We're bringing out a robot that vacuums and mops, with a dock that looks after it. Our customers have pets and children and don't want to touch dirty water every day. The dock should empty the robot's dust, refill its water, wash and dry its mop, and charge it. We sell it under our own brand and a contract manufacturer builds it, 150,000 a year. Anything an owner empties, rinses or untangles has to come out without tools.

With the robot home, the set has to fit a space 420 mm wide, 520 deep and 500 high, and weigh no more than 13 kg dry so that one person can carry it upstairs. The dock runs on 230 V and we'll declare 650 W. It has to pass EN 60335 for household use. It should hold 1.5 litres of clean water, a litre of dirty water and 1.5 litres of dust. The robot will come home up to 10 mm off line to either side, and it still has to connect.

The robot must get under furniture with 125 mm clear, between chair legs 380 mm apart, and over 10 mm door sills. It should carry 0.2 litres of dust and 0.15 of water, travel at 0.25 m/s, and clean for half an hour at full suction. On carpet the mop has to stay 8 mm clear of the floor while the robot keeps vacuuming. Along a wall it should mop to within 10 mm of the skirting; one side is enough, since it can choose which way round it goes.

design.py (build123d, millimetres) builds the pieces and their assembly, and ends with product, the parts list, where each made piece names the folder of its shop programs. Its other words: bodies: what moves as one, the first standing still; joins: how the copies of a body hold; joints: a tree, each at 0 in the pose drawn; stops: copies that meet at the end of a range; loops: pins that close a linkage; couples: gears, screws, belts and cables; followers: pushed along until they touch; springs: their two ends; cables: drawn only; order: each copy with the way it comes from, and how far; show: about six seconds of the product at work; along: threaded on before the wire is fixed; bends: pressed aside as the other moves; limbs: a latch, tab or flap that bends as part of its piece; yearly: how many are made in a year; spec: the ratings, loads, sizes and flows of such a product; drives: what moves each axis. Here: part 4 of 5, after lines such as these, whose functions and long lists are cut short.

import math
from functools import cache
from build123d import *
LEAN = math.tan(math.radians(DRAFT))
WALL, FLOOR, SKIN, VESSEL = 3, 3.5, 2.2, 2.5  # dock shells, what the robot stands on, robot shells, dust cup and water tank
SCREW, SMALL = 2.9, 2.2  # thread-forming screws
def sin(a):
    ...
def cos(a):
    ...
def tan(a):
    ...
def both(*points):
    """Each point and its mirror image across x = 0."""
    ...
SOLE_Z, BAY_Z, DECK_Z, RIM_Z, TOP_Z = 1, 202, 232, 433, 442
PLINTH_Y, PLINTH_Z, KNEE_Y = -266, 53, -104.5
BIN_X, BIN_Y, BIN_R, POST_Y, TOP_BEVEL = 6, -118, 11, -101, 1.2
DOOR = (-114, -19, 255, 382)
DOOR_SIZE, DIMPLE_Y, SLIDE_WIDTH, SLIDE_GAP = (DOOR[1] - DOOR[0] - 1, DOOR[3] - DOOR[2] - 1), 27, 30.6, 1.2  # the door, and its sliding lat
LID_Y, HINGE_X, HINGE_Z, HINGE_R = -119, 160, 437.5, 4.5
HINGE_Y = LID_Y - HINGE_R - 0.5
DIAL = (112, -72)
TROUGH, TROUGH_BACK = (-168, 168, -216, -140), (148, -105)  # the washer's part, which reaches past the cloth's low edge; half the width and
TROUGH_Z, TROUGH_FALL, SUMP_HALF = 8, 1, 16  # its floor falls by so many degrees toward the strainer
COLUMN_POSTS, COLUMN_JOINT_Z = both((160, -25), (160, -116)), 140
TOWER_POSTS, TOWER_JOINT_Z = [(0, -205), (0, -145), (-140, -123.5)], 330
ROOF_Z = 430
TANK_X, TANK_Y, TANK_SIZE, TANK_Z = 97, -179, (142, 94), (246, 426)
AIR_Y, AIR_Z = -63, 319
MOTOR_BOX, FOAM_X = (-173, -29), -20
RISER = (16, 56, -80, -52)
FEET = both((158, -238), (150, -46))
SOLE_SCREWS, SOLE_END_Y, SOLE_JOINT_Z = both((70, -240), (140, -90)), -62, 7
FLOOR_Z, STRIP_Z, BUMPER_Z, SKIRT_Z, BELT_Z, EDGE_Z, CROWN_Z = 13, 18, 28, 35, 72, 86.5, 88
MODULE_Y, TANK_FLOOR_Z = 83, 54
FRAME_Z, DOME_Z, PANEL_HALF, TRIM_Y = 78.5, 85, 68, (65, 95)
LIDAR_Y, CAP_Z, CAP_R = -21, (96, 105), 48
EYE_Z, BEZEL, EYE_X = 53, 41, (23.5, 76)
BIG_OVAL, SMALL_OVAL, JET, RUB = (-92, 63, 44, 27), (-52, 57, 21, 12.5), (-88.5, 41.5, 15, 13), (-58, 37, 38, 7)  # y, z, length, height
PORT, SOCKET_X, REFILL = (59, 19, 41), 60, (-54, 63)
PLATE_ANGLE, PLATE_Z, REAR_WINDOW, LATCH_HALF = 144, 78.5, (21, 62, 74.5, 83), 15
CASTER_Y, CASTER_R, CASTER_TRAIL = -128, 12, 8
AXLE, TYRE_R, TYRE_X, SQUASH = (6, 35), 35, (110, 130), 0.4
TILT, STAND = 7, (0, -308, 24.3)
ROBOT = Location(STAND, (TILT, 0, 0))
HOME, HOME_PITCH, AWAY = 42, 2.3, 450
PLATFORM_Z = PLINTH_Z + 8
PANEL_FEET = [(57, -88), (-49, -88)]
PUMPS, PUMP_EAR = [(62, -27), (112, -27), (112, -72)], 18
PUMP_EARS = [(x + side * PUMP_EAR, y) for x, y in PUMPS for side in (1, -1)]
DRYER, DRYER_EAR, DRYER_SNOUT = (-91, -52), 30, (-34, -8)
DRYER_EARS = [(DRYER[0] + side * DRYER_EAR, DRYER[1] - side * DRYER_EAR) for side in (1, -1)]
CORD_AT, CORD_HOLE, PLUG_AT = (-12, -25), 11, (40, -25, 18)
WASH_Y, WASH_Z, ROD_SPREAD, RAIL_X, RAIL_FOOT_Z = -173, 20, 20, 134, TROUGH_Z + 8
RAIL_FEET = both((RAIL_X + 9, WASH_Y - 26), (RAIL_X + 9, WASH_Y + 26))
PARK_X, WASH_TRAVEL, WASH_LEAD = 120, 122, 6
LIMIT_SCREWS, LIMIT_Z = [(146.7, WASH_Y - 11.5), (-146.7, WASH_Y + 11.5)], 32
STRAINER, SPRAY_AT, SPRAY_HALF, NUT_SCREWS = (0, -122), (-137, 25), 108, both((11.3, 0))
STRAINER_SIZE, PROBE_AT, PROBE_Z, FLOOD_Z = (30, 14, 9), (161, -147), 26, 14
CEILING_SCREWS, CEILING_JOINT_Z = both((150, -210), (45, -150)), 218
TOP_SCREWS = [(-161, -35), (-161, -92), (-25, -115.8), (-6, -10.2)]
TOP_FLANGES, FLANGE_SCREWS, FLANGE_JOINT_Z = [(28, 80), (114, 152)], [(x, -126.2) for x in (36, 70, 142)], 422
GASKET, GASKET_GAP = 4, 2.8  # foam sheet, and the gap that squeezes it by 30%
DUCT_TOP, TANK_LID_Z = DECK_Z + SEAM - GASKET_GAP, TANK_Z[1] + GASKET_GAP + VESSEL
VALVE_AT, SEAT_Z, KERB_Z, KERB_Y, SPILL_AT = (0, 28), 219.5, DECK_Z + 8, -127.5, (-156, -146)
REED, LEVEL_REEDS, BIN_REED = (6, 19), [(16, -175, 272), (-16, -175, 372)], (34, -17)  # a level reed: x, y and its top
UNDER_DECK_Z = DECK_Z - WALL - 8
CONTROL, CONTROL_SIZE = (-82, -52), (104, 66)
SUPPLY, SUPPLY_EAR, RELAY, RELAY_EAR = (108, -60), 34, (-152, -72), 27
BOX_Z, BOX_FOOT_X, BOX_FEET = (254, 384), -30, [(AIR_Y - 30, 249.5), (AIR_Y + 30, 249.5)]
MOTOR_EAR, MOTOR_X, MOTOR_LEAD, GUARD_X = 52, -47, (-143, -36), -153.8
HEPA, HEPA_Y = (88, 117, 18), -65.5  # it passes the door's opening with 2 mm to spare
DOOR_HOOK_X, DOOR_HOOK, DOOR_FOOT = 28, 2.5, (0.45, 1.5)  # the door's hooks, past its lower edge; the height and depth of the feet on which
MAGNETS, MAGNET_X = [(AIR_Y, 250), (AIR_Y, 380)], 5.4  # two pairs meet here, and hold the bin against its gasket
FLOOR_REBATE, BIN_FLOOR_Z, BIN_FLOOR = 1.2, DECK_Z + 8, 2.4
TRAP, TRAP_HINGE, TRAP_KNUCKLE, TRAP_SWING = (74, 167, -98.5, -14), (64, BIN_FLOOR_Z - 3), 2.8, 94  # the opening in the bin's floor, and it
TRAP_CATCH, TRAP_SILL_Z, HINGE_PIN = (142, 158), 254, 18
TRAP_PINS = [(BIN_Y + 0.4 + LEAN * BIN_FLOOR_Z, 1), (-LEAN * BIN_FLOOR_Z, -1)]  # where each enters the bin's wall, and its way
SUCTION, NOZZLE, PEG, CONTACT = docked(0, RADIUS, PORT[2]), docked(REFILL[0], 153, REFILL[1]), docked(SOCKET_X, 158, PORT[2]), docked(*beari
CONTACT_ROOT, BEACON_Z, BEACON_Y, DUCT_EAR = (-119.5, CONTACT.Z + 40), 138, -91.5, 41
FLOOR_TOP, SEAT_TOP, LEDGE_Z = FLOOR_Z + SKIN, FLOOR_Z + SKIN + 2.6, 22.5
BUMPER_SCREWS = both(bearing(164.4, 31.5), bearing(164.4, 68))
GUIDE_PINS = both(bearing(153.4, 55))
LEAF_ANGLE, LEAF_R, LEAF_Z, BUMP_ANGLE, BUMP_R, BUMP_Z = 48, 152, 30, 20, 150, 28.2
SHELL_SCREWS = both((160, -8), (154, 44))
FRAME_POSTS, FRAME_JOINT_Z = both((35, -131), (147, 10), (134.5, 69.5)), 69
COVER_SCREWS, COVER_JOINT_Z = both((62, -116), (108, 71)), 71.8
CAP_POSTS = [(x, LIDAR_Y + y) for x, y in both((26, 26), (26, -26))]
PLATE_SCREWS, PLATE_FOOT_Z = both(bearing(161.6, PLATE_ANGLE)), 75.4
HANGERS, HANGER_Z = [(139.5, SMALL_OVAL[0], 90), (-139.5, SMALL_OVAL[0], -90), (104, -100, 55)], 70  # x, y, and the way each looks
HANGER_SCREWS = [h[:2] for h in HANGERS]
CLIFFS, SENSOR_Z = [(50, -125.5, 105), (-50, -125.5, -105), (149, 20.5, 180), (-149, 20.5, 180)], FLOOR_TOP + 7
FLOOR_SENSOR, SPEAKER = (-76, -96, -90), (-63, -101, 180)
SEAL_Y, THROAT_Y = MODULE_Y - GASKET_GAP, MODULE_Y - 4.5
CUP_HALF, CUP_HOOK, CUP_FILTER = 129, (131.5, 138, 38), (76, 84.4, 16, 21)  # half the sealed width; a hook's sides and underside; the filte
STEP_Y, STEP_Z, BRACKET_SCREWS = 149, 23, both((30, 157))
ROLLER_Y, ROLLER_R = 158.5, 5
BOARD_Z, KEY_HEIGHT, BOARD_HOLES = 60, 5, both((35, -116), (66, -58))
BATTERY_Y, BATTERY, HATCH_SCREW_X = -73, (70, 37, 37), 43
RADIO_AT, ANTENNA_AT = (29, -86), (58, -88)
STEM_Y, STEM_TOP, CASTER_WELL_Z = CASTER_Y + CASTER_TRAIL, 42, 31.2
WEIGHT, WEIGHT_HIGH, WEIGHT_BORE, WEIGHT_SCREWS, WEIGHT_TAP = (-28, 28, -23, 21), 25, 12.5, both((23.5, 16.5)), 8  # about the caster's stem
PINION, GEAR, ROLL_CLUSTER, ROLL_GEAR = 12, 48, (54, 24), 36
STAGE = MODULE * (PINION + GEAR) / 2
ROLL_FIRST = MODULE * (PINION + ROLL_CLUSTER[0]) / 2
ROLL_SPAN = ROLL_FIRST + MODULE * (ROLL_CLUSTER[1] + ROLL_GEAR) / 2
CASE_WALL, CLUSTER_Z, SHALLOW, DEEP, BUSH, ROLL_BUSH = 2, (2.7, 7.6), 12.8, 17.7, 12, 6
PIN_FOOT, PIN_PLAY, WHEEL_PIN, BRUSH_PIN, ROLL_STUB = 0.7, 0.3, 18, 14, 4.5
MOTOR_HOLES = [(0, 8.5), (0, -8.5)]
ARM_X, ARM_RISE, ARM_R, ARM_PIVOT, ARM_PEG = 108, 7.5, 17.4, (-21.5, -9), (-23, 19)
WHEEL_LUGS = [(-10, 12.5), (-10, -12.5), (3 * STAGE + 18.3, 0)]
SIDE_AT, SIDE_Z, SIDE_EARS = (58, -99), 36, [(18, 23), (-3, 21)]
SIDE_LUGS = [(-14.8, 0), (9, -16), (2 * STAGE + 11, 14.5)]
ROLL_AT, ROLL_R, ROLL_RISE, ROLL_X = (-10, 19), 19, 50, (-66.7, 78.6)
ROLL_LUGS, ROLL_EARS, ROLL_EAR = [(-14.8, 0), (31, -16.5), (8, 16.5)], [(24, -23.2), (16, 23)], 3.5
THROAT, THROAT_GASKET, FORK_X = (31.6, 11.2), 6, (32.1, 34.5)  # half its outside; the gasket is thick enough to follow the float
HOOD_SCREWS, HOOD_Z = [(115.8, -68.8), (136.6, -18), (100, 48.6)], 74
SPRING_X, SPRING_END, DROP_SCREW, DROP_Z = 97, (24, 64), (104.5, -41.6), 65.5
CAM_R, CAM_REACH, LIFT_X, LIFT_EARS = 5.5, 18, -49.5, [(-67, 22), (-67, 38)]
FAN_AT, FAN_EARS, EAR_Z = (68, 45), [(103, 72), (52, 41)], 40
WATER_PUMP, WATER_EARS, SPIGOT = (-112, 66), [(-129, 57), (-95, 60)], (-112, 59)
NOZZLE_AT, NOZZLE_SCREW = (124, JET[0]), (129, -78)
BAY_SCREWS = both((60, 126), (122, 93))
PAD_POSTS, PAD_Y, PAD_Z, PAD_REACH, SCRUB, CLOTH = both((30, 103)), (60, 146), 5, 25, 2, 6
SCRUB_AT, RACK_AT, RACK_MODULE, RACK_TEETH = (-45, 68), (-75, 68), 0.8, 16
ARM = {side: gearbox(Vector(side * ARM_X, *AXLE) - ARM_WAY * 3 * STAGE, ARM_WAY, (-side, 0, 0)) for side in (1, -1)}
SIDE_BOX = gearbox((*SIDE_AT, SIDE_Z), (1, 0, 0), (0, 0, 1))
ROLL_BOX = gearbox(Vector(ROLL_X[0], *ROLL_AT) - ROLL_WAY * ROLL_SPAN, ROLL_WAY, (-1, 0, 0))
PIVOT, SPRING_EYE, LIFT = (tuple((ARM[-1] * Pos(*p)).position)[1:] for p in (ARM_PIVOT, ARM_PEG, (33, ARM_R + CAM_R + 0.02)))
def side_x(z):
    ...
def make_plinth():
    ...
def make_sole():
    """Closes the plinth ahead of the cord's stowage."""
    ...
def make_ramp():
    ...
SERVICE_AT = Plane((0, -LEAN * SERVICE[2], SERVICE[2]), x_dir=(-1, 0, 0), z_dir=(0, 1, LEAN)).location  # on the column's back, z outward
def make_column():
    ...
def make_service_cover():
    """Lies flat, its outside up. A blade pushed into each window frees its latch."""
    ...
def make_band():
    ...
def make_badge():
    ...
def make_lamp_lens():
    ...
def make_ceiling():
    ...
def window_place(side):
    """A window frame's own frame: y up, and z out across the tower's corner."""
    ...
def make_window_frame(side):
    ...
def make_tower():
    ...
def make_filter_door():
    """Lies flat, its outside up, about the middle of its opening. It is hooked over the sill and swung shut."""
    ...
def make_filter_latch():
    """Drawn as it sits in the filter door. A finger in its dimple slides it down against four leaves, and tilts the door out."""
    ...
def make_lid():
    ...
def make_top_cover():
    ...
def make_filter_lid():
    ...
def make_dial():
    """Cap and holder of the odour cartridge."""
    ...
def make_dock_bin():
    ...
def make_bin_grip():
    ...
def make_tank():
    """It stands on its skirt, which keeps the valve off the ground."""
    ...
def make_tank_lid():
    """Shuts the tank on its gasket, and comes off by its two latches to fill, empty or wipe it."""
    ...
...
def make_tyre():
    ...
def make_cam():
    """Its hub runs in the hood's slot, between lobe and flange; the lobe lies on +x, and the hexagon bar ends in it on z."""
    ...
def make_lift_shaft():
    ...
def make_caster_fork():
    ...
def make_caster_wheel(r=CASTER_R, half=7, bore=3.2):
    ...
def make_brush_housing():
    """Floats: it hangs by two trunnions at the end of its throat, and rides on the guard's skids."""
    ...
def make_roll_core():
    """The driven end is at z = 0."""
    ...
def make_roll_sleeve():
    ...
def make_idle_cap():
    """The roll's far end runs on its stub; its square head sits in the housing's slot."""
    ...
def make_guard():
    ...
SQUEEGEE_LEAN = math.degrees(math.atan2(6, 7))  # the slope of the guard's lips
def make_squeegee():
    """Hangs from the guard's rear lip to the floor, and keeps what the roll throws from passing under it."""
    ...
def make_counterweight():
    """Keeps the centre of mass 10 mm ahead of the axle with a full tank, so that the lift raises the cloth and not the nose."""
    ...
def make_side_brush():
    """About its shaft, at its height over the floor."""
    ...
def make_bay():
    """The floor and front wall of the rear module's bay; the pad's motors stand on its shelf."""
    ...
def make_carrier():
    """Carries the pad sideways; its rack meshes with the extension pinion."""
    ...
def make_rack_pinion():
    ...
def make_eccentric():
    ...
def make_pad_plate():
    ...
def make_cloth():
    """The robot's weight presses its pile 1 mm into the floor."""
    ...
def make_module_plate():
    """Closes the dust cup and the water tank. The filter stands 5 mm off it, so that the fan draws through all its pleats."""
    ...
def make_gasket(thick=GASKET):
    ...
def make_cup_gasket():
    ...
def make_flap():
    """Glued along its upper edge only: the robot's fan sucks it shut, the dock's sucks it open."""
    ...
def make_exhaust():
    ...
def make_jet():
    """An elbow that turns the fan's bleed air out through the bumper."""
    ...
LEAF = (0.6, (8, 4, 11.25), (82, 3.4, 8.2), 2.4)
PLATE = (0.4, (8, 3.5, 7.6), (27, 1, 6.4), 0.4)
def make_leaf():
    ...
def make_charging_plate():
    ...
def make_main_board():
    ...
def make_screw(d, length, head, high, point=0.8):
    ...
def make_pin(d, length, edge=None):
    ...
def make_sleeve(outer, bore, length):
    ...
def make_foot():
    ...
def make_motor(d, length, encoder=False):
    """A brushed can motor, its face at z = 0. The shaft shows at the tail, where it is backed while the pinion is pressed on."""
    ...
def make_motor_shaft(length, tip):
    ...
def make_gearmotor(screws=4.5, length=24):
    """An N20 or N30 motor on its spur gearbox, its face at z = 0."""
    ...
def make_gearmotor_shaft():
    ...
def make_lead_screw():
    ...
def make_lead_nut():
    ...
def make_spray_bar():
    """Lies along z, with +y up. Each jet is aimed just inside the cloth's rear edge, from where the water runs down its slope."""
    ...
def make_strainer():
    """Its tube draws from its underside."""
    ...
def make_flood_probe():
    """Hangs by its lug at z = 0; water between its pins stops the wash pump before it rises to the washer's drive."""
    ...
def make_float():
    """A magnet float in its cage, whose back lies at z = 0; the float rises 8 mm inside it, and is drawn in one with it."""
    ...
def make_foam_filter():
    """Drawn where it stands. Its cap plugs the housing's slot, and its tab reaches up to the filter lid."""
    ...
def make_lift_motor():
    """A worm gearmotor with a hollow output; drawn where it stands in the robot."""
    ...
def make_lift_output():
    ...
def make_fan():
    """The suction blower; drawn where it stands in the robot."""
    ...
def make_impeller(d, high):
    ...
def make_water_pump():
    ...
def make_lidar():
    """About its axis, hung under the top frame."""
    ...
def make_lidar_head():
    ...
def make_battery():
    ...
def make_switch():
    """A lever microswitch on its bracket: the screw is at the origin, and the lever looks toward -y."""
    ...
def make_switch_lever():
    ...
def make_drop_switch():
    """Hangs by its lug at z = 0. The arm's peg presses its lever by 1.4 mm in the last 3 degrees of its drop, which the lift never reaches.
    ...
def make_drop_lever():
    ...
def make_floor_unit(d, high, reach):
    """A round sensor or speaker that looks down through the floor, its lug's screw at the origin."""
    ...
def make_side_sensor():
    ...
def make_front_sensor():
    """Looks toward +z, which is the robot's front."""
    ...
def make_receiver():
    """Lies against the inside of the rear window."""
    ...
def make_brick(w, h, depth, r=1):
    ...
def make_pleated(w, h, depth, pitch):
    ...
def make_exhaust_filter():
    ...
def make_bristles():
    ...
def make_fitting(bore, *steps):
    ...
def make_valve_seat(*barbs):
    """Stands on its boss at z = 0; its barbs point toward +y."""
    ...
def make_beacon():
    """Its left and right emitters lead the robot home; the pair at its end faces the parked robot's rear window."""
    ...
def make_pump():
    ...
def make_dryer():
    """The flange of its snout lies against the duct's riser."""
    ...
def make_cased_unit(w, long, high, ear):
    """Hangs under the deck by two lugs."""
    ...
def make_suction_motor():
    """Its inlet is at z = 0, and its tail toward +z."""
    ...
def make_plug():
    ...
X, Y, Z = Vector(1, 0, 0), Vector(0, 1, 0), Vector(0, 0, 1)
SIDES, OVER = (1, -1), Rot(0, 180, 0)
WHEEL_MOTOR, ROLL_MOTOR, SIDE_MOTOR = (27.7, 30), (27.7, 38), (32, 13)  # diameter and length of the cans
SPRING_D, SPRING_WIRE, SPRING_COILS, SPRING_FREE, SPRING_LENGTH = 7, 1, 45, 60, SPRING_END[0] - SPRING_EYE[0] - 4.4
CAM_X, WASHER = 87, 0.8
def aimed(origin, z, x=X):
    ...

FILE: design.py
def way(frame, direction=Z):
    """A direction of that frame, in the product's."""
    return [round(v, 6) for v in (frame * Pos(direction)).position - frame.position]


def from_above(points, z, frame=Location()):
    return [frame * Pos(x, y, z) for x, y in points]


def from_below(points, z, frame=Location()):
    return [frame * Pos(x, y, z) * OVER for x, y in points]


def standing(place, z):
    return ROBOT * Pos(*place[:2], z) * Rot(0, 0, place[2])


WASH_DRIVE = aimed((-RAIL_X - 3, WASH_Y, WASH_Z), X, Y)
RAIL_BLOCKS = [Pos(side * RAIL_X, WASH_Y, WASH_Z) * Rot(0, 0, 90 - 90 * side) for side in SIDES]
CARRIAGE = Pos(PARK_X, WASH_Y, WASH_Z)
LEAD_NUT = CARRIAGE * aimed((6, 0, 0), X, Y)
LIMITS = [Pos(x, y, LIMIT_Z) * Rot(0, 0, math.copysign(90, -x)) for x, y in LIMIT_SCREWS]
DOCK_CONTACTS = [aimed((side * CONTACT.X, *CONTACT_ROOT), Y, -X) for side in SIDES]
CONTROLLER = Pos(*CONTROL, UNDER_DECK_Z) * OVER
SUCTION_MOTOR = aimed((MOTOR_BOX[1] - WALL - 4, AIR_Y, AIR_Z), -X, -Y)
SUCTION_FAN = SUCTION_MOTOR * Pos(0, 0, 21.5) * OVER
DOOR_Z = (DOOR[2] + DOOR[3]) / 2
FILTER_DOOR = aimed((-side_x(DOOR_Z), (DOOR[0] + DOOR[1]) / 2, DOOR_Z), (-1, 0, LEAN), -Y)
DOOR_SILL = (FILTER_DOOR * Pos(0, -DOOR_SIZE[1] / 2 - DOOR_FOOT[0], -DOOR_FOOT[1])).position
MAGNET_SEATS = [aimed((MAGNET_X + 0.03 * side, *at), X * side, Y) for side in SIDES for at in MAGNETS] + from_below([BIN_REED], BIN_FLOOR_Z)
TANKS = [Pos(side * TANK_X, TANK_Y) for side in SIDES]
FLOATS = [aimed((side * (TANK_X - TANK_SIZE[0] / 2 + WALL + LEAN * (TANK_Z[1] - top + 4)), y, top - 4), (side, 0, LEAN), Y) for side, (_, y, top) in zip(SIDES, LEVEL_REEDS)]
REEDS = from_below([BIN_REED], DECK_Z - WALL) + [Pos(*at) * OVER for at in LEVEL_REEDS]
PROBE = Pos(*PROBE_AT, PROBE_Z)
DRYER_WALL = aimed((0, TROUGH_BACK[1] - 60 * tan(1), 0), (0, -cos(1), sin(1)))
ARMS = [ROBOT * ARM[side] for side in SIDES]
WHEELS = [arm * Pos(3 * STAGE, 0, ARM_X - sum(TYRE_X) / 2) * OVER for arm in ARMS]
SIDE_GEARS, ROLL_GEARS = ROBOT * SIDE_BOX, ROBOT * ROLL_BOX
SIDE_BRUSH = ROBOT * Pos(SIDE_AT[0] + 2 * STAGE, SIDE_AT[1])
ROLL = ROLL_GEARS * Pos(ROLL_SPAN, 0, -ROLL_BUSH - 0.4) * OVER
PAD_MOTORS = from_below([SCRUB_AT, RACK_AT], BUMPER_Z, ROBOT)
PAD_SCREWS = [(x, y + k) for x, y in PAD_POSTS for k in (-5, 5)]
WASHERS = from_above([(0, STEM_Y)], STEM_TOP + 0.2, ROBOT) + from_above(PAD_SCREWS, FLOOR_TOP + 2.5, ROBOT) + from_below(GUIDE_PINS, STRIP_Z - 0.2, ROBOT)
LIDAR = ROBOT * Pos(0, LIDAR_Y) * Rot(0, 0, 90)
IMPELLER = ROBOT * aimed((FAN_AT[0], 56.5, FAN_AT[1]), Y)
FRONT_SENSOR = ROBOT * aimed((0, -160, EYE_Z), -Y)
LEAVES = [ROBOT * radial(side * LEAF_ANGLE) * Pos(0, -LEAF_R, LEAF_Z) for side in SIDES]
BUMP_SWITCHES = [ROBOT * radial(side * BUMP_ANGLE) * Pos(0, -BUMP_R, BUMP_Z) for side in SIDES]
DROP_SWITCHES = from_above(both(DROP_SCREW), DROP_Z, ROBOT)
PLATES = [ROBOT * Pos(*at, PLATE_FOOT_Z - PLATE[0]) * radial(side * PLATE_ANGLE) for side, at in zip(SIDES, PLATE_SCREWS)]
MAIN_BOARD = ROBOT * Pos(0, 0, BOARD_Z)

FIXINGS = {  # each screw, by its kind and by what it holds
    "Screw": {
        "sole": from_below(SOLE_SCREWS, SOLE_JOINT_Z - 2.2),
        "rail blocks": from_above(RAIL_FEET, RAIL_FOOT_Z + 2.15),
        "pumps": from_above(PUMP_EARS + DRYER_EARS, PLATFORM_Z + 2),
        "duct": [aimed((side * DUCT_EAR, RISER[2], SUCTION.Z), Y) for side in SIDES],
        "back panel": from_above(PANEL_FEET, PLATFORM_Z + 2.3),
        "control board": from_below(under_deck_screws()[:4], UNDER_DECK_Z - 1.6),
        "supply": from_below(under_deck_screws()[4:], UNDER_DECK_Z - 2),
        "ceiling": from_below(CEILING_SCREWS, CEILING_JOINT_Z - 2.2),
        "deck": from_above(COLUMN_POSTS, COLUMN_JOINT_Z + 2.2),
        "suction motor": [aimed((MOTOR_X - 2, AIR_Y, AIR_Z + side * MOTOR_EAR), -X, Y) for side in SIDES],
        "motor housing": [aimed((BOX_FOOT_X + 2.87, *at), X, Y) for at in BOX_FEET],
        "top cover": from_below(TOP_SCREWS, ROOF_Z - WALL) + from_below(FLANGE_SCREWS, FLANGE_JOINT_Z - 2.2),
        "tower": from_above(TOWER_POSTS, TOWER_JOINT_Z + 2.2),
        "caster": [WASHERS[0] * Pos(0, 0, WASHER)],
        "pad": [place * Pos(0, 0, WASHER) for place in WASHERS[1:5]],
        "bay": from_below(BAY_SCREWS, SEAT_TOP - SKIN, ROBOT),
        "roll case": from_above(ROLL_EARS, ROLL_EAR, ROLL_GEARS),
        "hub 1": [WHEELS[0] * Pos(0, 0, 8.2)],
        "hub 2": [WHEELS[1] * Pos(0, 0, 8.2)],
        "lift": from_above(LIFT_EARS, EAR_Z + 2, ROBOT),
        "hoods": from_below(both(*HOOD_SCREWS), SEAT_TOP - SKIN, ROBOT),
        "fan and pump": from_above(FAN_EARS + WATER_EARS, EAR_Z + 2, ROBOT),
        "side case": from_above(side_ears(), SIDE_Z + SHALLOW, ROBOT),
        "main board": from_above(BOARD_HOLES, 1.6, MAIN_BOARD),
        "side shells": from_above(SHELL_SCREWS, SKIRT_Z + 2.25, ROBOT),
        "robot cover": from_below(COVER_SCREWS, COVER_JOINT_Z, ROBOT),
        "top frame": from_below(FRAME_POSTS, FRAME_JOINT_Z - 2, ROBOT),
        "hatch": from_below(both((HATCH_SCREW_X, BATTERY_Y)), FLOOR_Z, ROBOT),
        "side brush": from_below([(0, 0)], SIDE_Z - BUSH - 8.2, SIDE_BRUSH),
    },
    "Small screw": {
        "lead nut": from_above(NUT_SCREWS, 2, LEAD_NUT),
        "limit switches": from_above(LIMIT_SCREWS, LIMIT_Z + 1.4) + from_above([(0, 0)], 1.4, PROBE),
        "dock contacts": [place * Pos(0, 0, CONTACT_SHEET) for place in DOCK_CONTACTS],
        "roller bracket": from_above(BRACKET_SCREWS, STEP_Z + SKIN, ROBOT),
        "floor sensors": from_above([spot(s) for s in (*CLIFFS, FLOOR_SENSOR, SPEAKER)], SENSOR_Z + 1.4, ROBOT),
        "roll lid": from_above(ROLL_LUGS, SHALLOW + CASE_WALL, ROLL_GEARS),
        "side lid": from_above(SIDE_LUGS, SHALLOW + CASE_WALL, SIDE_GEARS),
        **{f"wheel lid {k}": from_above(WHEEL_LUGS, DEEP + CASE_WALL, arm) for k, arm in enumerate(ARMS, 1)},
        **{f"drop switch {k}": from_below([(0, 0)], -1.4, place) for k, place in enumerate(DROP_SWITCHES, 1)},
        "jet": from_above([NOZZLE_SCREW], JET[1] - 3.4, ROBOT),
        "bumper springs": [place * Pos(0, 0, LEAF[0]) for place in LEAVES] + [place * Pos(0, 0, 1.4) for place in BUMP_SWITCHES],
        "wall sensors": from_below(HANGER_SCREWS, HANGER_Z - 1.4, ROBOT),
        "charging plates": [place * OVER for place in PLATES],
        "front sensor": from_below([(0, 19.7), (0, -19.7)], -1.4, FRONT_SENSOR),
        "bumper strip": from_below(BUMPER_SCREWS, BUMPER_Z - 2, ROBOT),
        "bumper guides": [place * Pos(0, 0, WASHER) for place in WASHERS[5:]],
    },
    "Lidar screw": {"lidar": from_below(CAP_POSTS, FRAME_Z - 1.6, ROBOT)},
    "Weight screw": {"counterweight": from_below(weight_screws(), CASTER_WELL_Z - 2.2, ROBOT)},
    "Motor screw": {name: from_above(MOTOR_HOLES, CASE_WALL, box) for name, box in zip(("wheel motor 1", "wheel motor 2", "roll motor", "side motor"), (*ARMS, ROLL_GEARS, SIDE_GEARS))},
    "Gearmotor screw": {"wash motor": from_above(both((5.2, 0)), 3, WASH_DRIVE), "pad motors": [p for motor in PAD_MOTORS for p in from_above(both((4.5, 0)), SKIN, motor)]},
}


def places(kind):
    return [place for group in FIXINGS[kind].values() for place in group]


if __name__ == "__main__":
    screw, small_screw, lidar_screw = make_screw(SCREW, 9.5, 5.5, 2.41), make_screw(SMALL, 6.5, 4.2, 1.83), make_screw(SMALL, 9.5, 4.2, 1.83)
    weight_screw, motor_screw, gearmotor_screw = make_screw(3, 8, 5.6, 2.4, 0.1), make_screw(2.5, 5, 5, 2.1, 0.1), make_screw(1.6, 5, 3.2, 1.3, 0.1)
    long_pin, short_pin, pivot_pin, washer, foot = make_pin(2.5, WHEEL_PIN), make_pin(2.5, BRUSH_PIN), make_pin(4, 30), make_sleeve(9, 3.2, WASHER), make_foot()
    tank, tank_lid, tank_valve = make_tank(), make_tank_lid(), make_fitting(4, (8, -13, -3), (18, -3, 0), (14, 0, 8))
    tank_handle, tank_gasket, level_float, reed = make_tank_handle(), make_tank_gasket(), make_float(), make_pin(*REED, 0.3)
    magnet, lead_bush = make_pin(10, 3, 0.15), make_fitting(4, (8, -3, 0), (12, 0, 2))
    rail_block, guide_rod, dock_contact, pump = make_rail_block(), make_guide_rod(), make_dock_contact(), make_pump()
    switch, switch_lever, drop_switch, drop_lever = make_switch(), make_switch_lever(), make_drop_switch(), make_drop_lever()
    pinion, cluster, output_gear, cam = make_pinion(), make_cluster(), make_output_gear(), make_cam()
    wheel_lid, hub, tyre, spring = make_wheel_lid(), make_hub(), make_tyre(), make_sleeve(SPRING_D, SPRING_D - 2 * SPRING_WIRE, SPRING_LENGTH)
    wheel_motor, wheel_motor_shaft = make_motor(*WHEEL_MOTOR, encoder=True), make_motor_shaft(WHEEL_MOTOR[1], DEEP - 0.4)
    gearmotor, gearmotor_shaft = make_gearmotor(), make_gearmotor_shaft()
    cliff_sensor, wall_sensor, leaf, charging_plate = make_floor_unit(9, 12, 8), make_side_sensor(), make_leaf(), make_charging_plate()
    assembly = Compound(children=[
        Location() * make_plinth(),  # Plinth-1
        Location() * make_sole(),  # Sole-1
        Location() * make_ramp(),  # Ramp-1
        Location() * make_column(),  # Column-1
        SERVICE_AT * make_service_cover(),  # Service cover-1
        Location() * make_back_panel(),  # Back panel-1
        Location() * make_boot(),  # Boot-1
        Location() * make_duct(),  # Duct-1
        Location() * make_duct_cover(),  # Duct cover-1
        Location() * make_ceiling(),  # Ceiling-1
        Location() * make_band(),  # Band-1
        Location() * make_badge(),  # Badge-1
        Location() * make_lamp_lens(),  # Lamp lens-1
        Location() * make_deck(),  # Deck-1
        Location() * make_motor_housing(),  # Motor housing-1
        BOX_RIM * make_housing_gasket(),  # Housing gasket-1
        Location() * make_motor_guard(),  # Motor guard-1
        Pos(0, 0, DUCT_TOP) * make_duct_gasket(),  # Duct gasket-1
        *[Pos(*MOTOR_LEAD, z) * lead_bush for z in (DECK_Z, BOX_Z[0] + WALL + 0.3)],  # Lead bush
        Location() * make_tower(),  # Tower-1
        window_place(1) * make_window_frame(1),  # Right window frame-1
        window_place(-1) * make_window_frame(-1),  # Left window frame-1
        FILTER_DOOR * make_filter_door(),  # Filter door-1
        FILTER_DOOR * make_filter_latch(),  # Filter latch-1
        Location() * make_top_cover(),  # Top cover-1
        Location() * make_filter_lid(),  # Filter lid-1
        Location() * make_lid(),  # Lid-1
        Pos(*DIAL, TOP_Z) * make_dial(),  # Dial-1
        Pos(*DIAL, TOP_Z) * make_fitting(8, (47, -6.9, 3.1)),  # Odour cartridge-1
        Location() * make_dock_bin(),  # Dock bin-1
        Location() * make_bin_grip(),  # Bin grip-1
        Location() * make_bin_floor(),  # Bin floor-1
        Pos(0, 0, BIN_FLOOR_Z - GASKET) * make_floor_gasket(),  # Floor gasket-1
        Location() * make_bin_door(),  # Bin door-1
        *[aimed((TRAP_HINGE[0], y, TRAP_HINGE[1]), Y * way) * long_pin for y, way in TRAP_PINS],  # Door pin
        *[place * magnet for place in MAGNET_SEATS],  # Magnet
        aimed((BIN_X - 1.2 + WALL + LEAN * AIR_Z, AIR_Y, AIR_Z), (1, 0, -LEAN), Y) * make_brick(80, 100, 1.5, 8),  # Bin screen-1
        aimed((BIN_X - 1.2 - GASKET_GAP + LEAN * AIR_Z, AIR_Y, AIR_Z), (1, 0, -LEAN), Y) * make_bin_gasket(),  # Bin gasket-1
        TANKS[0] * tank,  # Clean tank-1
        TANKS[1] * tank,  # Dirty tank-1
        *[place * tank_lid for place in TANKS],  # Tank lid
        *[place * Pos(0, 0, TANK_LID_Z) * tank_handle for place in TANKS],  # Tank handle
        *[place * Pos(0, 0, TANK_LID_Z - VESSEL - GASKET) * tank_gasket for place in TANKS],  # Tank gasket
        *[place * level_float for place in FLOATS],  # Float
        *[place * reed for place in REEDS],  # Reed switch

        *[Pos(*at, TANK_Z[0]) * tank_valve for at in valve_seats()],  # Tank valve
        Pos(*valve_seats()[0], KERB_Z) * make_valve_seat(3.3, -3.3),  # Clean seat-1
        Pos(*valve_seats()[1], KERB_Z) * make_valve_seat(3.3),  # Dirty seat-1
        SUCTION_MOTOR * Pos(0, 0, -4) * make_motor_mount(),  # Motor mount-1
        SUCTION_MOTOR * make_suction_motor(),  # Suction motor-1
        SUCTION_FAN * make_impeller(76, 18),  # Suction impeller-1
        Location() * make_foam_filter(),  # Foam filter-1
        aimed((GUARD_X, HEPA_Y, AIR_Z), -X, -Y) * make_exhaust_filter(),  # Exhaust filter-1
        *[place * rail_block for place in RAIL_BLOCKS],  # Rail block
        *[Pos(0, WASH_Y + side * ROD_SPREAD, WASH_Z) * guide_rod for side in SIDES],  # Guide rod
        WASH_DRIVE * make_gearmotor(5.2, 29),  # Wash motor-1
        WASH_DRIVE * make_lead_screw(),  # Lead screw-1
        LEAD_NUT * make_lead_nut(),  # Lead nut-1
        CARRIAGE * make_carriage(),  # Carriage-1
        CARRIAGE * Pos(0, 0, scrub_z(0) - 10) * Rot(TILT + HOME_PITCH, 0, 0) * make_scrubber(),  # Scrubber-1
        Pos(*STRAINER, TROUGH_Z) * make_strainer(),  # Strainer-1
        PROBE * make_flood_probe(),  # Flood probe-1
        DRYER_WALL * make_dryer_duct(),  # Dryer duct-1
        *[Pos(*at, PLATFORM_Z) * pump for at in PUMPS],  # Dock pump
        Pos(*DRYER, PLATFORM_Z) * make_dryer(),  # Dryer-1
        aimed((NOZZLE.X, -108.3, NOZZLE.Z), -Y) * make_fitting(3, (4.4, -8, -2), (10, -2, 0), (7.4, 0, 2.6), (7, 2.6, 18.3)),  # Refill nozzle-1
        aimed((0, *SPRAY_AT), X, Y) * make_spray_bar(),  # Spray bar-1
        Location() * make_beacon_window(),  # Beacon window-1
        aimed((0, BEACON_Y, BEACON_Z), -Y) * make_beacon(),  # Beacon-1
        aimed((0, -236.6, BAY_Z + 6.7), Y) * make_brick(16, 6, 4),  # Status lamp-1
        *[place * dock_contact for place in DOCK_CONTACTS],  # Dock contact
        CONTROLLER * make_control_board(),  # Control board-1
        Pos(*SUPPLY, UNDER_DECK_Z) * make_cased_unit(52, 58, 30, SUPPLY_EAR),  # Power supply-1
        Pos(*RELAY, UNDER_DECK_Z) * make_cased_unit(32, 44, 24, RELAY_EAR),  # Relay-1
        Pos(*CORD_AT, PLINTH_Z) * make_fitting(6.6, (CORD_HOLE, -6, 0), (15, 0, 3)),  # Cord grip-1
        aimed(PLUG_AT, X, Y) * make_plug(),  # Mains plug-1
        *[Pos(*at, 3) * foot for at in FEET],  # Foot
        *[aimed((side * (HINGE_X - 9), HINGE_Y, HINGE_Z), X * side, Y) * long_pin for side in SIDES],  # Hinge pin
        ROBOT * make_chassis(),  # Chassis-1
        ROBOT * make_top_frame(),  # Top frame-1
        ROBOT * make_robot_cover(),  # Robot cover-1
        ROBOT * make_trim_bar(),  # Trim bar-1
        ROBOT * make_light_guide(),  # Light guide-1
        ROBOT * make_buttons(),  # Buttons-1
        ROBOT * make_lidar_cap(),  # Lidar cap-1
        LIDAR * make_lidar(),  # Lidar-1
        LIDAR * make_lidar_head(),  # Lidar head-1
        ROBOT * make_rear_window(),  # Rear window-1
        ROBOT * make_receiver(),  # Dock receiver-1
        ROBOT * Pos(*ANTENNA_AT, FRAME_Z) * OVER * make_brick(12, 30, 1.2),  # Antenna-1
        ROBOT * make_side_shell(1),  # Left shell-1
        ROBOT * make_side_shell(-1),  # Right shell-1
        ROBOT * make_bumper(),  # Bumper-1
        ROBOT * make_bumper_strip(),  # Bumper strip-1
        ROBOT * make_front_window(),  # Front window-1
        ROBOT * make_bezel(),  # Bezel-1
        ROBOT * make_side_window(1),  # Left window-1
        ROBOT * make_side_window(-1),  # Right window-1
        FRONT_SENSOR * make_front_sensor(),  # Obstacle sensor-1
        *[place * leaf for place in LEAVES],  # Bumper spring
        *[place * switch for place in LIMITS + BUMP_SWITCHES],  # Switch
        *[place * switch_lever for place in LIMITS + BUMP_SWITCHES],  # Switch lever
        *[place * drop_switch for place in DROP_SWITCHES],  # Drop switch
        *[place * drop_lever for place in DROP_SWITCHES],  # Drop lever
        *[standing(place, SENSOR_Z) * cliff_sensor for place in CLIFFS],  # Cliff sensor
        standing(FLOOR_SENSOR, SENSOR_Z) * make_floor_unit(16, 12, 13),  # Floor sensor-1
        standing(SPEAKER, SENSOR_Z) * make_floor_unit(22, 8.4, 15),  # Speaker-1
        *[standing(place, HANGER_Z) * wall_sensor for place in HANGERS],  # Wall sensor
        *[place * charging_plate for place in PLATES],  # Charging plate
        MAIN_BOARD * make_main_board(),  # Main board-1
        ROBOT * Pos(0, BATTERY_Y, FLOOR_TOP + 0.8) * make_battery(),  # Battery-1
        ROBOT * Pos(0, STEM_Y, CASTER_WELL_Z) * make_counterweight(),  # Counterweight-1
        ROBOT * make_hatch(),  # Hatch-1
        ARMS[0] * make_wheel_case(1),  # Left wheel case-1
        ARMS[1] * make_wheel_case(-1),  # Right wheel case-1
        *[arm * wheel_lid for arm in ARMS],  # Wheel lid
        *[arm * wheel_motor for arm in ARMS],  # Wheel motor
        *[arm * wheel_motor_shaft for arm in ARMS],  # Wheel motor shaft
        *[box * Pos(0, 0, depth - 0.4 - PINION_LENGTH) * pinion for box, depth in zip((*ARMS, ROLL_GEARS, SIDE_GEARS), (DEEP, DEEP, SHALLOW, SHALLOW))],  # Pinion
        *[box * Pos(x, 0, z) * cluster for box, pins in zip((*ARMS, SIDE_GEARS), (WHEEL_PINS, WHEEL_PINS, SIDE_PINS)) for x, z in pins],  # Cluster gear
        *[box * Pos(stages * STAGE, 0) * output_gear for box, stages in zip((*ARMS, SIDE_GEARS), (3, 3, 2))],  # Output gear
        *[arm * Pos(x, 0, PIN_FOOT) * long_pin for arm in ARMS for x, _ in WHEEL_PINS],  # Wheel gear pin
        *[box * Pos(x, 0, PIN_FOOT) * short_pin for box, x in ((ROLL_GEARS, ROLL_FIRST), (SIDE_GEARS, STAGE))],  # Brush gear pin
        *[ROBOT * aimed((side * 83, *PIVOT), X * side, Y) * pivot_pin for side in SIDES],  # Pivot pin
        *[place * hub for place in WHEELS],  # Hub
        *[place * tyre for place in WHEELS],  # Tyre
        *[ROBOT * aimed((side * SPRING_X, SPRING_EYE[0] + 2.2, SPRING_END[1]), Y) * spring for side in SIDES],  # Wheel spring
        ROBOT * make_hood(1),  # Left hood-1
        ROBOT * make_hood(-1),  # Right hood-1
        ROBOT * make_lift_motor(),  # Lift motor-1
        ROBOT * aimed((LIFT_X, *LIFT), X, Y) * make_lift_output(),  # Lift output-1
        ROBOT * Pos(0, *LIFT) * make_lift_shaft(),  # Lift shaft-1
        *[ROBOT * aimed((side * CAM_X, *LIFT), X * side, Y) * cam for side in SIDES],  # Lift cam
        ROBOT * Pos(0, STEM_Y) * make_caster_fork(),  # Caster fork-1
        ROBOT * aimed((0, CASTER_Y, CASTER_R), X, Y) * make_caster_wheel(),  # Caster wheel-1
        ROBOT * aimed((-10, CASTER_Y, CASTER_R), X, Y) * make_pin(3, 20),  # Caster pin-1
        ROBOT * make_roller_bracket(),  # Roller bracket-1
        ROBOT * aimed((0, ROLLER_Y, ROLLER_R), X, Y) * make_caster_wheel(ROLLER_R, 6.9, 2.2),  # Rear roller-1
        ROBOT * aimed((-10, ROLLER_Y, ROLLER_R), X, Y) * make_pin(2, 20),  # Roller pin-1
        ROBOT * make_brush_housing(),  # Brush housing-1
        ROLL_GEARS * make_roll_case(),  # Roll case-1
        ROLL_GEARS * make_roll_lid(),  # Roll lid-1
        ROLL_GEARS * make_motor(*ROLL_MOTOR),  # Roll motor-1
        ROLL_GEARS * make_motor_shaft(ROLL_MOTOR[1], SHALLOW - 0.4),  # Roll motor shaft-1
        ROLL_GEARS * Pos(ROLL_FIRST, 0, CLUSTER_Z[0]) * make_cluster(*ROLL_CLUSTER),  # Roll cluster-1
        ROLL_GEARS * Pos(ROLL_SPAN, 0) * make_output_gear(ROLL_GEAR, ROLL_BUSH, ROLL_STUB),  # Roll gear-1
        ROLL * make_roll_core(),  # Roll core-1
        ROLL * make_roll_sleeve(),  # Roll sleeve-1
        ROBOT * aimed((ROLL_X[1] - 2.3, *ROLL_AT), X, Y) * make_idle_cap(),  # Idle cap-1
        ROBOT * make_guard(),  # Brush guard-1
        ROBOT * aimed((0, ROLL_AT[0] + 16.5, 5), (0, sin(SQUEEGEE_LEAN), -cos(SQUEEGEE_LEAN))) * make_squeegee(),  # Squeegee-1
        SIDE_GEARS * make_side_case(),  # Side case-1
        SIDE_GEARS * make_side_lid(),  # Side lid-1
        SIDE_GEARS * make_motor(*SIDE_MOTOR),  # Side motor-1
        SIDE_GEARS * make_motor_shaft(SIDE_MOTOR[1], SHALLOW - 0.4),  # Side motor shaft-1
        SIDE_BRUSH * make_side_brush(),  # Side brush-1
        SIDE_BRUSH * make_bristles(),  # Bristles-1
        ROBOT * make_fan(),  # Fan-1
        IMPELLER * make_impeller(52, 16),  # Fan impeller-1
        ROBOT * make_exhaust(),  # Exhaust duct-1
        ROBOT * make_jet(),  # Air jet-1
        ROBOT * make_water_pump(),  # Water pump-1
        ROBOT * aimed((FAN_AT[0], SEAL_Y, PORT[2]), Y) * make_gasket(),  # Gasket-1
        ROBOT * aimed((0, THROAT_Y, PORT[2]), Y) * make_gasket(THROAT_GASKET),  # Throat gasket-1
        ROBOT * aimed((0, MODULE_Y + 2, PORT[2]), Y) * make_cup_gasket(),  # Cup gasket-1
        ROBOT * make_bay(),  # Bay-1
        *[place * gearmotor for place in PAD_MOTORS],  # Pad motor
        *[place * gearmotor_shaft for place in PAD_MOTORS],  # Pad motor shaft
        ROBOT * Pos(*SCRUB_AT, FLOOR_TOP + 0.4) * make_eccentric(),  # Eccentric-1
        ROBOT * Pos(*RACK_AT, FLOOR_TOP + 0.4) * make_rack_pinion(),  # Rack pinion-1
        ROBOT * make_carrier(),  # Pad carrier-1
        ROBOT * make_pad_plate(),  # Pad plate-1
        ROBOT * Pos(0, 0, PAD_Z - CLOTH) * make_cloth(),  # Mop cloth-1
        ROBOT * make_module_plate(),  # Module plate-1
        ROBOT * make_dust_cup(),  # Dust cup-1
        ROBOT * make_water_tank(),  # Water tank-1
        ROBOT * make_latch(),  # Latch-1
        ROBOT * aimed((0, 158, PORT[2]), Y) * make_flap(),  # Port flap-1
        ROBOT * aimed((CUP_FILTER[0], MODULE_Y + 7 + CUP_FILTER[3], PORT[2]), -Y) * make_pleated(CUP_FILTER[1] + 0.8, CUP_FILTER[2] + 0.8, CUP_FILTER[3], 2.6),  # Robot filter-1
        ROBOT * aimed((REFILL[0], 152, REFILL[1]), Y) * make_fitting(3, (8.6, -5, 0), (11, 0, 1)),  # Refill valve-1
        ROBOT * aimed((SPIGOT[0], MODULE_Y + 2, SPIGOT[1]), Y) * make_fitting(1, (2.8, -4, 0), (4, 0, 1)),  # Outlet valve-1
        *[place * washer for place in WASHERS],  # Washer
        *[place * screw for place in places("Screw")],  # Screw
        *[place * small_screw for place in places("Small screw")],  # Small screw
        *[place * lidar_screw for place in places("Lidar screw")],  # Lidar screw
        *[place * weight_screw for place in places("Weight screw")],  # Weight screw
        *[place * motor_screw for place in places("Motor screw")],  # Motor screw
        *[place * gearmotor_screw for place in places("Gearmotor screw")],  # Gearmotor screw
    ])


# ---- The product
CHARCOAL, BLACK, GREY, BLUE = "#454547 plastic", "#19191a plastic", "#8a8c8e plastic", "#2f74c8 plastic"
CHAMPAGNE, WHITE, RUBBER = "#c9c2b6 paint", "white plastic", "black rubber"
POM = "acetal (POM)"
MADE = [  # material, finish, pieces
    ("ABS", CHARCOAL, "Plinth, Column, Back panel, Ceiling, Tower, Right window frame, Left window frame, Filter door, Filter latch, Top cover, Filter lid, Lid, Dial, Dock bin, Bin floor, Bin door, "
                      "Service cover, Tank lid, Tank handle, Top frame, Left shell, Right shell, Bumper, Dust cup, Water tank, Module plate, Latch"),
    ("ABS", BLACK, "Ramp, Sole, Carriage, Bin grip, Duct, Duct cover, Chassis, Robot cover, Bumper strip, Hatch, Left hood, Right hood, Hub, Brush housing, Brush guard, Bay, Exhaust duct, Air jet"),
    ("ABS V0", BLACK, "Deck, Motor housing, Motor guard, Dryer duct"),
    ("ABS", CHAMPAGNE, "Band, Badge, Trim bar, Lidar cap, Bezel"),
    ("ABS", BLUE, "Pad plate, Roller bracket"),
    ("PC", BLACK, "Front window, Left window, Right window, Rear window, Beacon window"),
    ("PC", WHITE, "Lamp lens, Light guide, Buttons"),
    ("PC-ABS", GREY, "Left wheel case, Right wheel case, Wheel lid, Roll case, Roll lid, Side case, Side lid"),
    (POM, WHITE, "Cluster gear, Output gear, Roll cluster, Roll gear, Lift cam, Eccentric, Rack pinion, Pad carrier, Idle cap"),
    (POM, BLACK, "Caster fork, Rail block"),
    ("PA6", BLACK, "Caster wheel, Rear roller, Side brush, Roll core"),
    ("TPE", RUBBER, "Tyre"),
    ("TPE", BLUE, "Roll sleeve, Scrubber"),
    ("rubber EPDM", RUBBER, "Motor mount, Port flap, Squeegee"),
    ("foam", "dark grey foam", "Boot, Gasket, Throat gasket, Cup gasket, Bin gasket, Floor gasket, Duct gasket, Housing gasket, Tank gasket"),
    ("felt", "#b9bcc0 fabric", "Mop cloth"),
    ("brass C360", "brass", "Pinion"),
    ("brass C260", "nickel", "Charging plate"),
    ("phosphor bronze", "nickel", "Dock contact"),
    ("stainless spring steel 301", "stainless steel", "Bumper spring, Wheel spring"),
    ("stainless steel 304", "stainless steel", "Guide rod"),
    ("free-cutting steel 11SMnPb30", "zinc steel", "Lift shaft"),
    ("mild steel S235", "zinc steel", "Counterweight"),
    ("FR4", "green", "Main board, Control board"),
]
STANDARD = {"Foot": "FOOT 12x3", "Magnet": "MAGNET 10x3"}
STAINLESS = {"Wheel gear pin": "ISO2338 2.5x18", "Brush gear pin": "ISO2338 2.5x14", "Screw": "TAPPING 2.9x9.5", "Small screw": "TAPPING 2.2x6.5", "Lidar screw": "TAPPING 2.2x9.5",
             "Weight screw": "ISO7045 M3x8", "Motor screw": "ISO7045 M2.5x5", "Gearmotor screw": "ISO7045 M1.6x5"}  # the metric screws are bought with a patch of thread locker
UNITS = {  # as sold: its parts, each with material, finish and grams
    "brushed motor 365, 12 V, 5,200 rpm, with knurled shaft and magnetic encoder": {"Wheel motor": ("steel", "zinc steel", 63), "Wheel motor shaft": ("steel", "steel", 1.5)},
    "brushed motor 385, 14.4 V 15 W, 8,800 rpm, with knurled shaft": {"Roll motor": ("steel", "zinc steel", 78), "Roll motor shaft": ("steel", "steel", 1.5)},
    "brushed motor 500, 12 V, 3,200 rpm, with knurled shaft": {"Side motor": ("steel", "zinc steel", 35), "Side motor shaft": ("steel", "steel", 0.8)},
    "N20 gear motor 12 V, 100:1": {"Pad motor": ("steel", "zinc steel", 9), "Pad motor shaft": ("steel", "steel", 1)},
    "worm gear motor 12 V, 10 rpm, hollow hexagon output": {"Lift motor": ("steel", GREY, 78), "Lift output": (POM, WHITE, 4)},
    "sealed N30 gear motor 24 V, 300 rpm, with lead screw Tr6x6 and flanged nut": {"Wash motor": ("stainless steel 304", "stainless steel", 15), "Lead screw": ("stainless steel 304", "stainless steel", 58), "Lead nut": (POM, WHITE, 2)},
    "brushless blower motor 14.4 V 35 W with driver": {"Fan": ("PBT-GF30", BLACK, 133), "Fan impeller": ("PBT-GF30", GREY, 7)},
    "vacuum motor 230 V 650 W with thermal cut-out, double insulated": {"Suction motor": ("steel", "zinc steel", 1075), "Suction impeller": ("aluminium", "aluminium", 25)},
    "360 degree lidar 5 V 1.2 W with motor": {"Lidar": ("ABS", BLACK, 110), "Lidar head": ("ABS", BLACK, 60)},
    "sealed lever microswitch 30 V 0.1 A on bracket": {"Switch": ("PA6", BLACK, 1.5), "Switch lever": ("stainless spring steel 301", "stainless steel", 0.1)},
    "lever microswitch 30 V 0.1 A with lug": {"Drop switch": ("PA6", BLACK, 1), "Drop lever": ("stainless spring steel 301", "stainless steel", 0.05)},
    "lithium-ion pack 4 x 18650, 14.8 V 3,000 mAh, with protection, thermistor and keyed socket": {"Battery": ("PVC", BLUE, 205)},
    "infrared cliff sensor 3.3 V": {"Cliff sensor": ("PC", BLACK, 2)},
    "infrared distance sensor 3.3 V": {"Wall sensor": ("PC", BLACK, 3)},
    "infrared receiver and emitter module 3.3 V": {"Dock receiver": ("PC", BLACK, 1)},
    "adhesive antenna 2.4 GHz on a U.FL lead": {"Antenna": ("FR4", BLACK, 1)},
    "ultrasonic floor sensor 5 V": {"Floor sensor": ("aluminium", "aluminium", 5)},
    "structured-light obstacle sensor 5 V 1 W": {"Obstacle sensor": ("PC", BLACK, 14)},
    "speaker 8 ohm 1 W": {"Speaker": ("ABS", BLACK, 6)},
    "three-way peristaltic pump 12 V 1 W, 5 mL/min, with lip-sealed inlet": {"Water pump": ("ABS", WHITE, 38)},
    "peristaltic pump 24 V 4 W, 100 mL/min": {"Dock pump": ("steel", WHITE, 68)},
    "blower 24 V with self-limiting PTC heater 25 W and thermal fuse": {"Dryer": ("PBT-GF30", BLACK, 110)},
    "enclosed power supply 230 V to 24 V 60 W with fuse, class II": {"Power supply": ("PC", BLACK, 190)},
    "enclosed solid-state relay 230 V 10 A, 24 V input, with fuse": {"Relay": ("PC", BLACK, 60)},
    "infrared docking beacon with receiver 5 V": {"Beacon": ("PC", BLACK, 9)},
    "potted reed switch 6 x 19, 100 V 0.5 A": {"Reed switch": ("PBT-GF30", BLACK, 1.5)},
    "caged magnet float 18 x 32": {"Float": ("ABS", WHITE, 6)},
    "water probe 5 V with two stainless pins": {"Flood probe": ("PBT-GF30", BLACK, 2)},
    "LED module 5 V 20 mA": {"Status lamp": ("PC", WHITE, 1)},
    "plug CEE 7/17 on its cord of 1.83 m": {"Mains plug": ("PVC", BLACK, 140)},
    "strain relief bush for a 6.5 mm cord": {"Cord grip": ("PA6", BLACK, 1)},
    "rubber bush for a 4 mm lead": {"Lead bush": ("rubber EPDM", RUBBER, 0.4)},
    "self-closing tank valve 8 mm with O-ring": {"Tank valve": ("ABS", WHITE, 4)},
    "valve socket 8 mm with two hose barbs": {"Clean seat": ("ABS", WHITE, 3)},
    "valve socket 8 mm with hose barb": {"Dirty seat": ("ABS", WHITE, 3)},
    "soft bellows nozzle 7 mm with 4 mm barb": {"Refill nozzle": ("silicone", GREY, 1)},
    "spray tube 6 x 216 with 4 mm barb": {"Spray bar": ("ABS", GREY, 5)},
    "slit valve 2.8 mm, opens at 2 kPa": {"Outlet valve": ("silicone", GREY, 0.1)},
    "duckbill check valve 8 mm": {"Refill valve": ("silicone", GREY, 0.5)},
    "foam foot strainer with 4 mm barb": {"Strainer": ("foam", "dark grey foam", 1)},
    "filter foam 86 x 120 x 12 with rubber cap and pull tab": {"Foam filter": ("foam", "dark grey foam", 16)},
    "pleated HEPA filter 88 x 117 with foam rim and pull tab": {"Exhaust filter": ("foam", "white paper", 38)},
    "pleated filter 85 x 17 x 21, 140 cm2, with foam rim and lint screen": {"Robot filter": ("foam", "white paper", 9)},
    "nylon mesh screen in a frame": {"Bin screen": ("PA6", WHITE, 6)},
    "scented foam puck 47 x 10": {"Odour cartridge": ("foam", "white foam", 8)},
    "nylon bristle tuft": {"Bristles": ("felt", BLACK, 1)},
    # Grooves and knurls stand 0.2 mm proud and bite into the plastic, clear of where the pins run; they are drawn plain
    "centre-grooved pin 4 x 30, ISO 8742, stainless A2": {"Pivot pin": ("stainless steel 304", "stainless steel", 3)},
    **{f"{name.lower()} {d} x {length}, plain but for 2.5 mm of knurl at one end, stainless A2": {name: ("stainless steel 304", "stainless steel", round(0.0062 * d * d * length, 1))}
       for name, d, length in (("Hinge pin", 2.5, HINGE_PIN), ("Door pin", 2.5, HINGE_PIN), ("Caster pin", 3, 20), ("Roller pin", 2, 20))},
    "large washer 3.2 x 9, A2": {"Washer": ("stainless steel 304", "stainless steel", 0.4)},
}
PIECES = {name: {"folder": name.lower().replace(" ", "_"), "material": material, "finish": finish} for material, finish, names in MADE for name in names.split(", ")}
PIECES |= {name: {"folder": "tank", "material": "SAN", "finish": finish} for name, finish in (("Clean tank", BLUE), ("Dirty tank", "clear"))}
PIECES |= {name: {"bought": size} for name, size in STANDARD.items()}
PIECES |= {name: {"bought": size, "material": "stainless steel 304", "finish": "stainless steel"} for name, size in STAINLESS.items()}
PIECES |= {name: {"bought": unit, "material": material, "finish": finish, "grams": grams} for unit, parts in UNITS.items() for name, (material, finish, grams) in parts.items()}
for name in ("Bumper spring", "Dock contact", "Switch lever", "Drop lever"):
    PIECES[name]["flexible"] = True
for name in ("Wheel motor", "Roll motor", "Side motor"):
    PIECES[name]["threads"] = [{"male": False, "d": 2.5, "pitch": 0.45, "from": [x, y, 0], "to": [x, y, -4.5]} for x, y in MOTOR_HOLES]
PIECES["Counterweight"]["threads"] = [{"male": False, "d": 3, "pitch": 0.5, "from": [x, y, 0], "to": [x, y, WEIGHT_TAP]} for x, y in WEIGHT_SCREWS]
for name, spread in (("Pad motor", 4.5), ("Wash motor", 5.2)):
    PIECES[name]["threads"] = [{"male": False, "d": 1.6, "pitch": 0.35, "from": [x, 0, 0], "to": [x, 0, -3.5]} for x in (spread, -spread)]


def copies(names):
    """ "Hub-2, Cam, Foot-1..4" as a list of copies; a bare name is the first copy."""
    found = []
    for name in names.split(", "):
        piece, _, numbers = name.partition("-")
        first, _, last = (numbers or "1").partition("..")
        found += [name] if name[0] == "@" else [f"{piece}-{k}" for k in range(int(first), int(last or first) + 1)]
    return found


def screws(what):
    """The screws that hold it: each copy's name and place."""
    for kind, groups in FIXINGS.items():
        if what in groups:
            before = sum(len(groups[name]) for name in list(groups)[: list(groups).index(what)])
            return {f"{kind}-{before + k}": place for k, place in enumerate(groups[what], 1)}


def put(names, direction=Z, frame=Location(), travel=500):
    return [{"put": copies(names), "from": way(frame, direction), "travel": travel}]


def fit(names, direction=Z):
    """As put, in the robot's own directions."""
    return put(names, direction, ROBOT, 400)


def steer(names, frame, *moves):
    """As put, along several straight moves from its place outward."""
    return [{"put": copies(names), "path": [way(frame, move) for move in moves]}]


def swing(names, at, axis, angle, *moves):
    """As steer, for a piece that leaves its place by tilting first."""
    return [{**step, "turn": {"at": list(at), "axis": list(axis), "angle": angle}} for step in steer(names, Location(), *moves)]


def screwed(*groups):
    return [{"put": list(screws(what)), "from": way(next(iter(screws(what).values()))), "travel": 450} for what in groups]


def group(name, first, steps):
    return [{"group": name, "steps": [{"put": copies(first)}, *steps]}]


def held(steps):
    return [name for step in steps for name in (held(step["steps"]) if "group" in step else step["put"]) if name[0] != "@"]


def gear_train(name, case, box, motor, pinion, pins, gears, lid, fixings):
    """A gear case built up: motor, pins, the gears from the output back, pinion, and the lid."""
    steps = put(motor, -Z, box) + screwed(fixings[0]) + put(pins, Z, box)
    for gear in (*gears, pinion, lid):
        steps += put(gear, Z, box)
    return group(name, case, steps + screwed(fixings[1]))


def wheel_arm(k, side):
    gears = (f"Output gear-{k}", f"Cluster gear-{2 * k}", f"Cluster gear-{2 * k - 1}")
    steps = gear_train(f"{side} arm", f"{side} wheel case", ARMS[k - 1], f"Wheel motor-{k}, Wheel motor shaft-{k}", f"Pinion-{k}", f"Wheel gear pin-{2 * k - 1}..{2 * k}", gears, f"Wheel lid-{k}", (f"wheel motor {k}", f"wheel lid {k}"))
    steps[0]["steps"] += put(f"Pivot pin-{k}", Z, ARMS[k - 1]) + put(f"@{side} wheel", Z, WHEELS[k - 1]) + screwed(f"hub {k}")
    return group(f"{side} wheel", f"Hub-{k}", put(f"Tyre-{k}", -Z, WHEELS[k - 1])) + steps + fit(f"@{side} arm")


def water_tank(k, kind):
    lid = group(f"{kind} lid", f"Tank lid-{k}", put(f"Tank handle-{k}") + put(f"Tank gasket-{k}", -Z))
    inside = steer(f"Float-{k}", FLOATS[k - 1], Z * 10, Y * SIDES[k - 1] * 300)
    return lid + group(f"{kind} tank", f"{kind} tank", put(f"Tank valve-{k}", -Z) + inside + put(f"@{kind} lid")) + put(f"@{kind} tank")


ROBOT_ORDER = (

    group("roller", "Roller bracket", fit("Rear roller", -Z) + fit("Roller pin", X)) + fit("@roller", -Z) + screwed("roller bracket")
    + group("caster", "Caster fork", fit("Caster wheel", -Z) + fit("Caster pin", X)) + fit("@caster", -Z) + fit("Washer-1") + screwed("caster")
    + fit("Counterweight") + screwed("counterweight")
    + fit("Cliff sensor-1..4, Floor sensor, Speaker") + screwed("floor sensors")
    + fit("Pad carrier") + fit("Pad plate", -Z) + fit("Washer-2..5") + screwed("pad")
    + group("bay", "Bay", fit("Pad motor-1, Pad motor shaft-1") + fit("Pad motor-2, Pad motor shaft-2") + screwed("pad motors") + fit("Eccentric, Rack pinion", -Z)) + fit("@bay") + screwed("bay")
    + gear_train("roll drive", "Roll case", ROLL_GEARS, "Roll motor, Roll motor shaft", "Pinion-3", "Brush gear pin-1", ("Roll gear", "Roll cluster"), "Roll lid", ("roll motor", "roll lid"))
    + group("roll", "Roll core", fit("Roll sleeve", -X) + fit("Idle cap", X))
    + group("brush", "Brush housing", fit("Throat gasket", Y) + fit("@roll", -Z) + fit("@roll drive", -X) + screwed("roll case")) + fit("@brush")
    + wheel_arm(1, "Left") + wheel_arm(2, "Right")
    + group("lift", "Lift motor, Lift output", fit("Lift shaft", X) + fit("Lift cam-1", X) + fit("Lift cam-2", -X)) + fit("@lift") + screwed("lift")
    + group("left hood", "Left hood", fit("Drop switch-1, Drop lever-1", -Z) + screwed("drop switch 1")) + fit("@left hood")
    + group("right hood", "Right hood", fit("Drop switch-2, Drop lever-2", -Z) + screwed("drop switch 2")) + fit("@right hood") + screwed("hoods") + fit("Wheel spring-1..2")
    + group("fan", "Fan, Fan impeller", fit("Gasket", Y)) + fit("@fan") + fit("Water pump") + screwed("fan and pump") + fit("Exhaust duct", X)
    + fit("Bumper spring-1..2") + fit("Switch-3, Switch lever-3") + fit("Switch-4, Switch lever-4") + screwed("bumper springs") + fit("Air jet") + screwed("jet")
    + gear_train("side drive", "Side case", SIDE_GEARS, "Side motor, Side motor shaft", "Pinion-4", "Brush gear pin-2", ("Output gear-3", "Cluster gear-5"), "Side lid", ("side motor", "side lid"))
    + fit("@side drive") + screwed("side case") + fit("Main board") + screwed("main board")
    + fit("Left shell", X) + fit("Right shell", -X) + screwed("side shells")
    + group("cover", "Robot cover", fit("Trim bar") + fit("Light guide, Buttons", -Z))
    + group("top", "Top frame", fit("Rear window", Y) + fit("Dock receiver, Antenna", -Z) + fit("Charging plate-1..2", Y) + screwed("charging plates")
            + fit("Wall sensor-1..3", -Z) + screwed("wall sensors") + fit("@cover") + screwed("robot cover") + fit("Lidar, Lidar head", -Z) + fit("Lidar cap") + screwed("lidar"))
    + fit("@top") + screwed("top frame")
    + group("bumper", "Bumper", fit("Front window", Y) + fit("Bezel", -Y) + steer("Left window", ROBOT, -X * 30, Y * 300) + steer("Right window", ROBOT, X * 30, Y * 300) + fit("Obstacle sensor", Y) + screwed("front sensor"))
    + fit("@bumper", -Y) + fit("Bumper strip", -Z) + fit("Washer-6..7", -Z) + screwed("bumper strip", "bumper guides")
    + fit("Battery", -Z) + fit("Hatch", -Z) + screwed("hatch") + group("guard", "Brush guard", fit("Squeegee", -Z)) + fit("@guard", -Z)
    + group("side brush", "Side brush", fit("Bristles", -Z)) + fit("@side brush", -Z) + screwed("side brush") + fit("Mop cloth", -Z)
    + group("module", "Module plate", fit("Outlet valve", Y) + fit("Water tank", Y) + fit("Latch") + fit("Robot filter, Cup gasket", Y) + fit("Dust cup", Y) + fit("Port flap, Refill valve", Y)) + fit("@module", Y)
)
DOCK_ORDER = (
    put("Sole", -Z) + screwed("sole") + put("Foot-1..4", -Z) + put("Cord grip, Strainer, Spray bar") + steer("Dryer duct", Location(), -Y * 2, Z * 300)
    + group("carriage", "Carriage", put("Lead nut", X) + screwed("lead nut") + put("Scrubber"))
    + group("washer", "Rail block-2", put("Wash motor, Lead screw", -X) + screwed("wash motor") + put("Guide rod-1..2", X) + put("@carriage", X) + put("Rail block-1", X)) + put("@washer") + screwed("rail blocks")
    + put("Switch-1, Switch lever-1") + put("Switch-2, Switch lever-2") + put("Flood probe") + screwed("limit switches")
    + group("duct", "Duct", put("Duct cover", -Y))
    + group("panel", "Back panel", put("Refill nozzle, Beacon window, Dock contact-1..2", Y) + put("Beacon", Y) + screwed("dock contacts") + put("@duct", Y) + screwed("duct") + put("Boot", -Y))
    + put("Dock pump-1..3, Dryer") + screwed("pumps") + put("Column") + put("@panel") + screwed("back panel")
    + group("band", "Band", put("Badge", -Y) + put("Lamp lens", Y) + put("Status lamp", Y))
    + group("deck", "Deck", put("Clean seat, Dirty seat, Lead bush-1") + put("Control board, Power supply, Relay, Reed switch-1..3", -Z) + screwed("control board", "supply") + put("@band", -Z) + put("Ceiling", -Z) + screwed("ceiling"))
    + put("@deck") + screwed("deck") + put("Duct gasket") + put("Service cover", Z, SERVICE_AT)  # leads and hoses are plugged through its opening first
    + group("motor", "Motor housing", put("Motor mount", -X) + put("Suction motor, Suction impeller", -X) + screwed("suction motor")
            + steer("Lead bush-2", Location(), Z * 6, -X * 200) + put("Motor guard", -X) + put("Housing gasket", X)) + put("@motor") + screwed("motor housing")
    + group("tower", "Tower", put("Right window frame", Z, window_place(1)) + put("Left window frame", Z, window_place(-1)) + put("Bin gasket, Magnet-3..4", X) + put("Top cover") + screwed("top cover"))
    + put("@tower") + screwed("tower") + put("Exhaust filter", -X)
    + group("door", "Filter door", put("Filter latch", -Z, FILTER_DOOR)) + swing("@door", DOOR_SILL, -Y, 10, Z * 3, -X * 500) + put("Foam filter") + put("Filter lid")
    + group("dial", "Dial", put("Odour cartridge", -Z)) + put("@dial")
    + water_tank(1, "Clean") + water_tank(2, "Dirty")
    + put("Lid") + put("Hinge pin-1", X) + put("Hinge pin-2", -X)
    + group("floor", "Bin floor", put("Floor gasket, Magnet-5", -Z))
    + group("bin", "Dock bin", put("Bin grip", X) + put("Magnet-1..2", -X) + put("Bin screen", -Z) + put("@floor", -Z) + put("Bin door", -Z) + put("Door pin-1", -Y) + put("Door pin-2", Y)) + put("@bin", X)
    + steer("Ramp", Location(), Z * 12, -Y * 300) + put("Mains plug", -Z)
)


def hinge(name, on, frame, axis=Z, **more):
    """A joint that moves the body of the same name."""
    return {"name": name, "type": "hinge", "on": on, "moves": name, "at": [round(v, 4) for v in frame.position], "axis": way(frame, axis), **more}


def slide(name, on, frame, axis, lo, hi, **more):
    return hinge(name, on, frame, axis, type="slide", range=[lo, hi], **more)


def mesh(follows, drive, ratio, between, **more):
    return {"follows": follows, "drive": drive, "ratio": ratio, "between": copies(between), **more}


def drive(joint, by, rated, peak, speed, **more):
    return {"joint": joint, "by": copies(by), "rated": rated, "peak": peak, "speed": speed, **more}


REDUCTION, RAISED, BIN_OUT, CATCH_BEND = -GEAR / PINION, 9, 180, 5.5
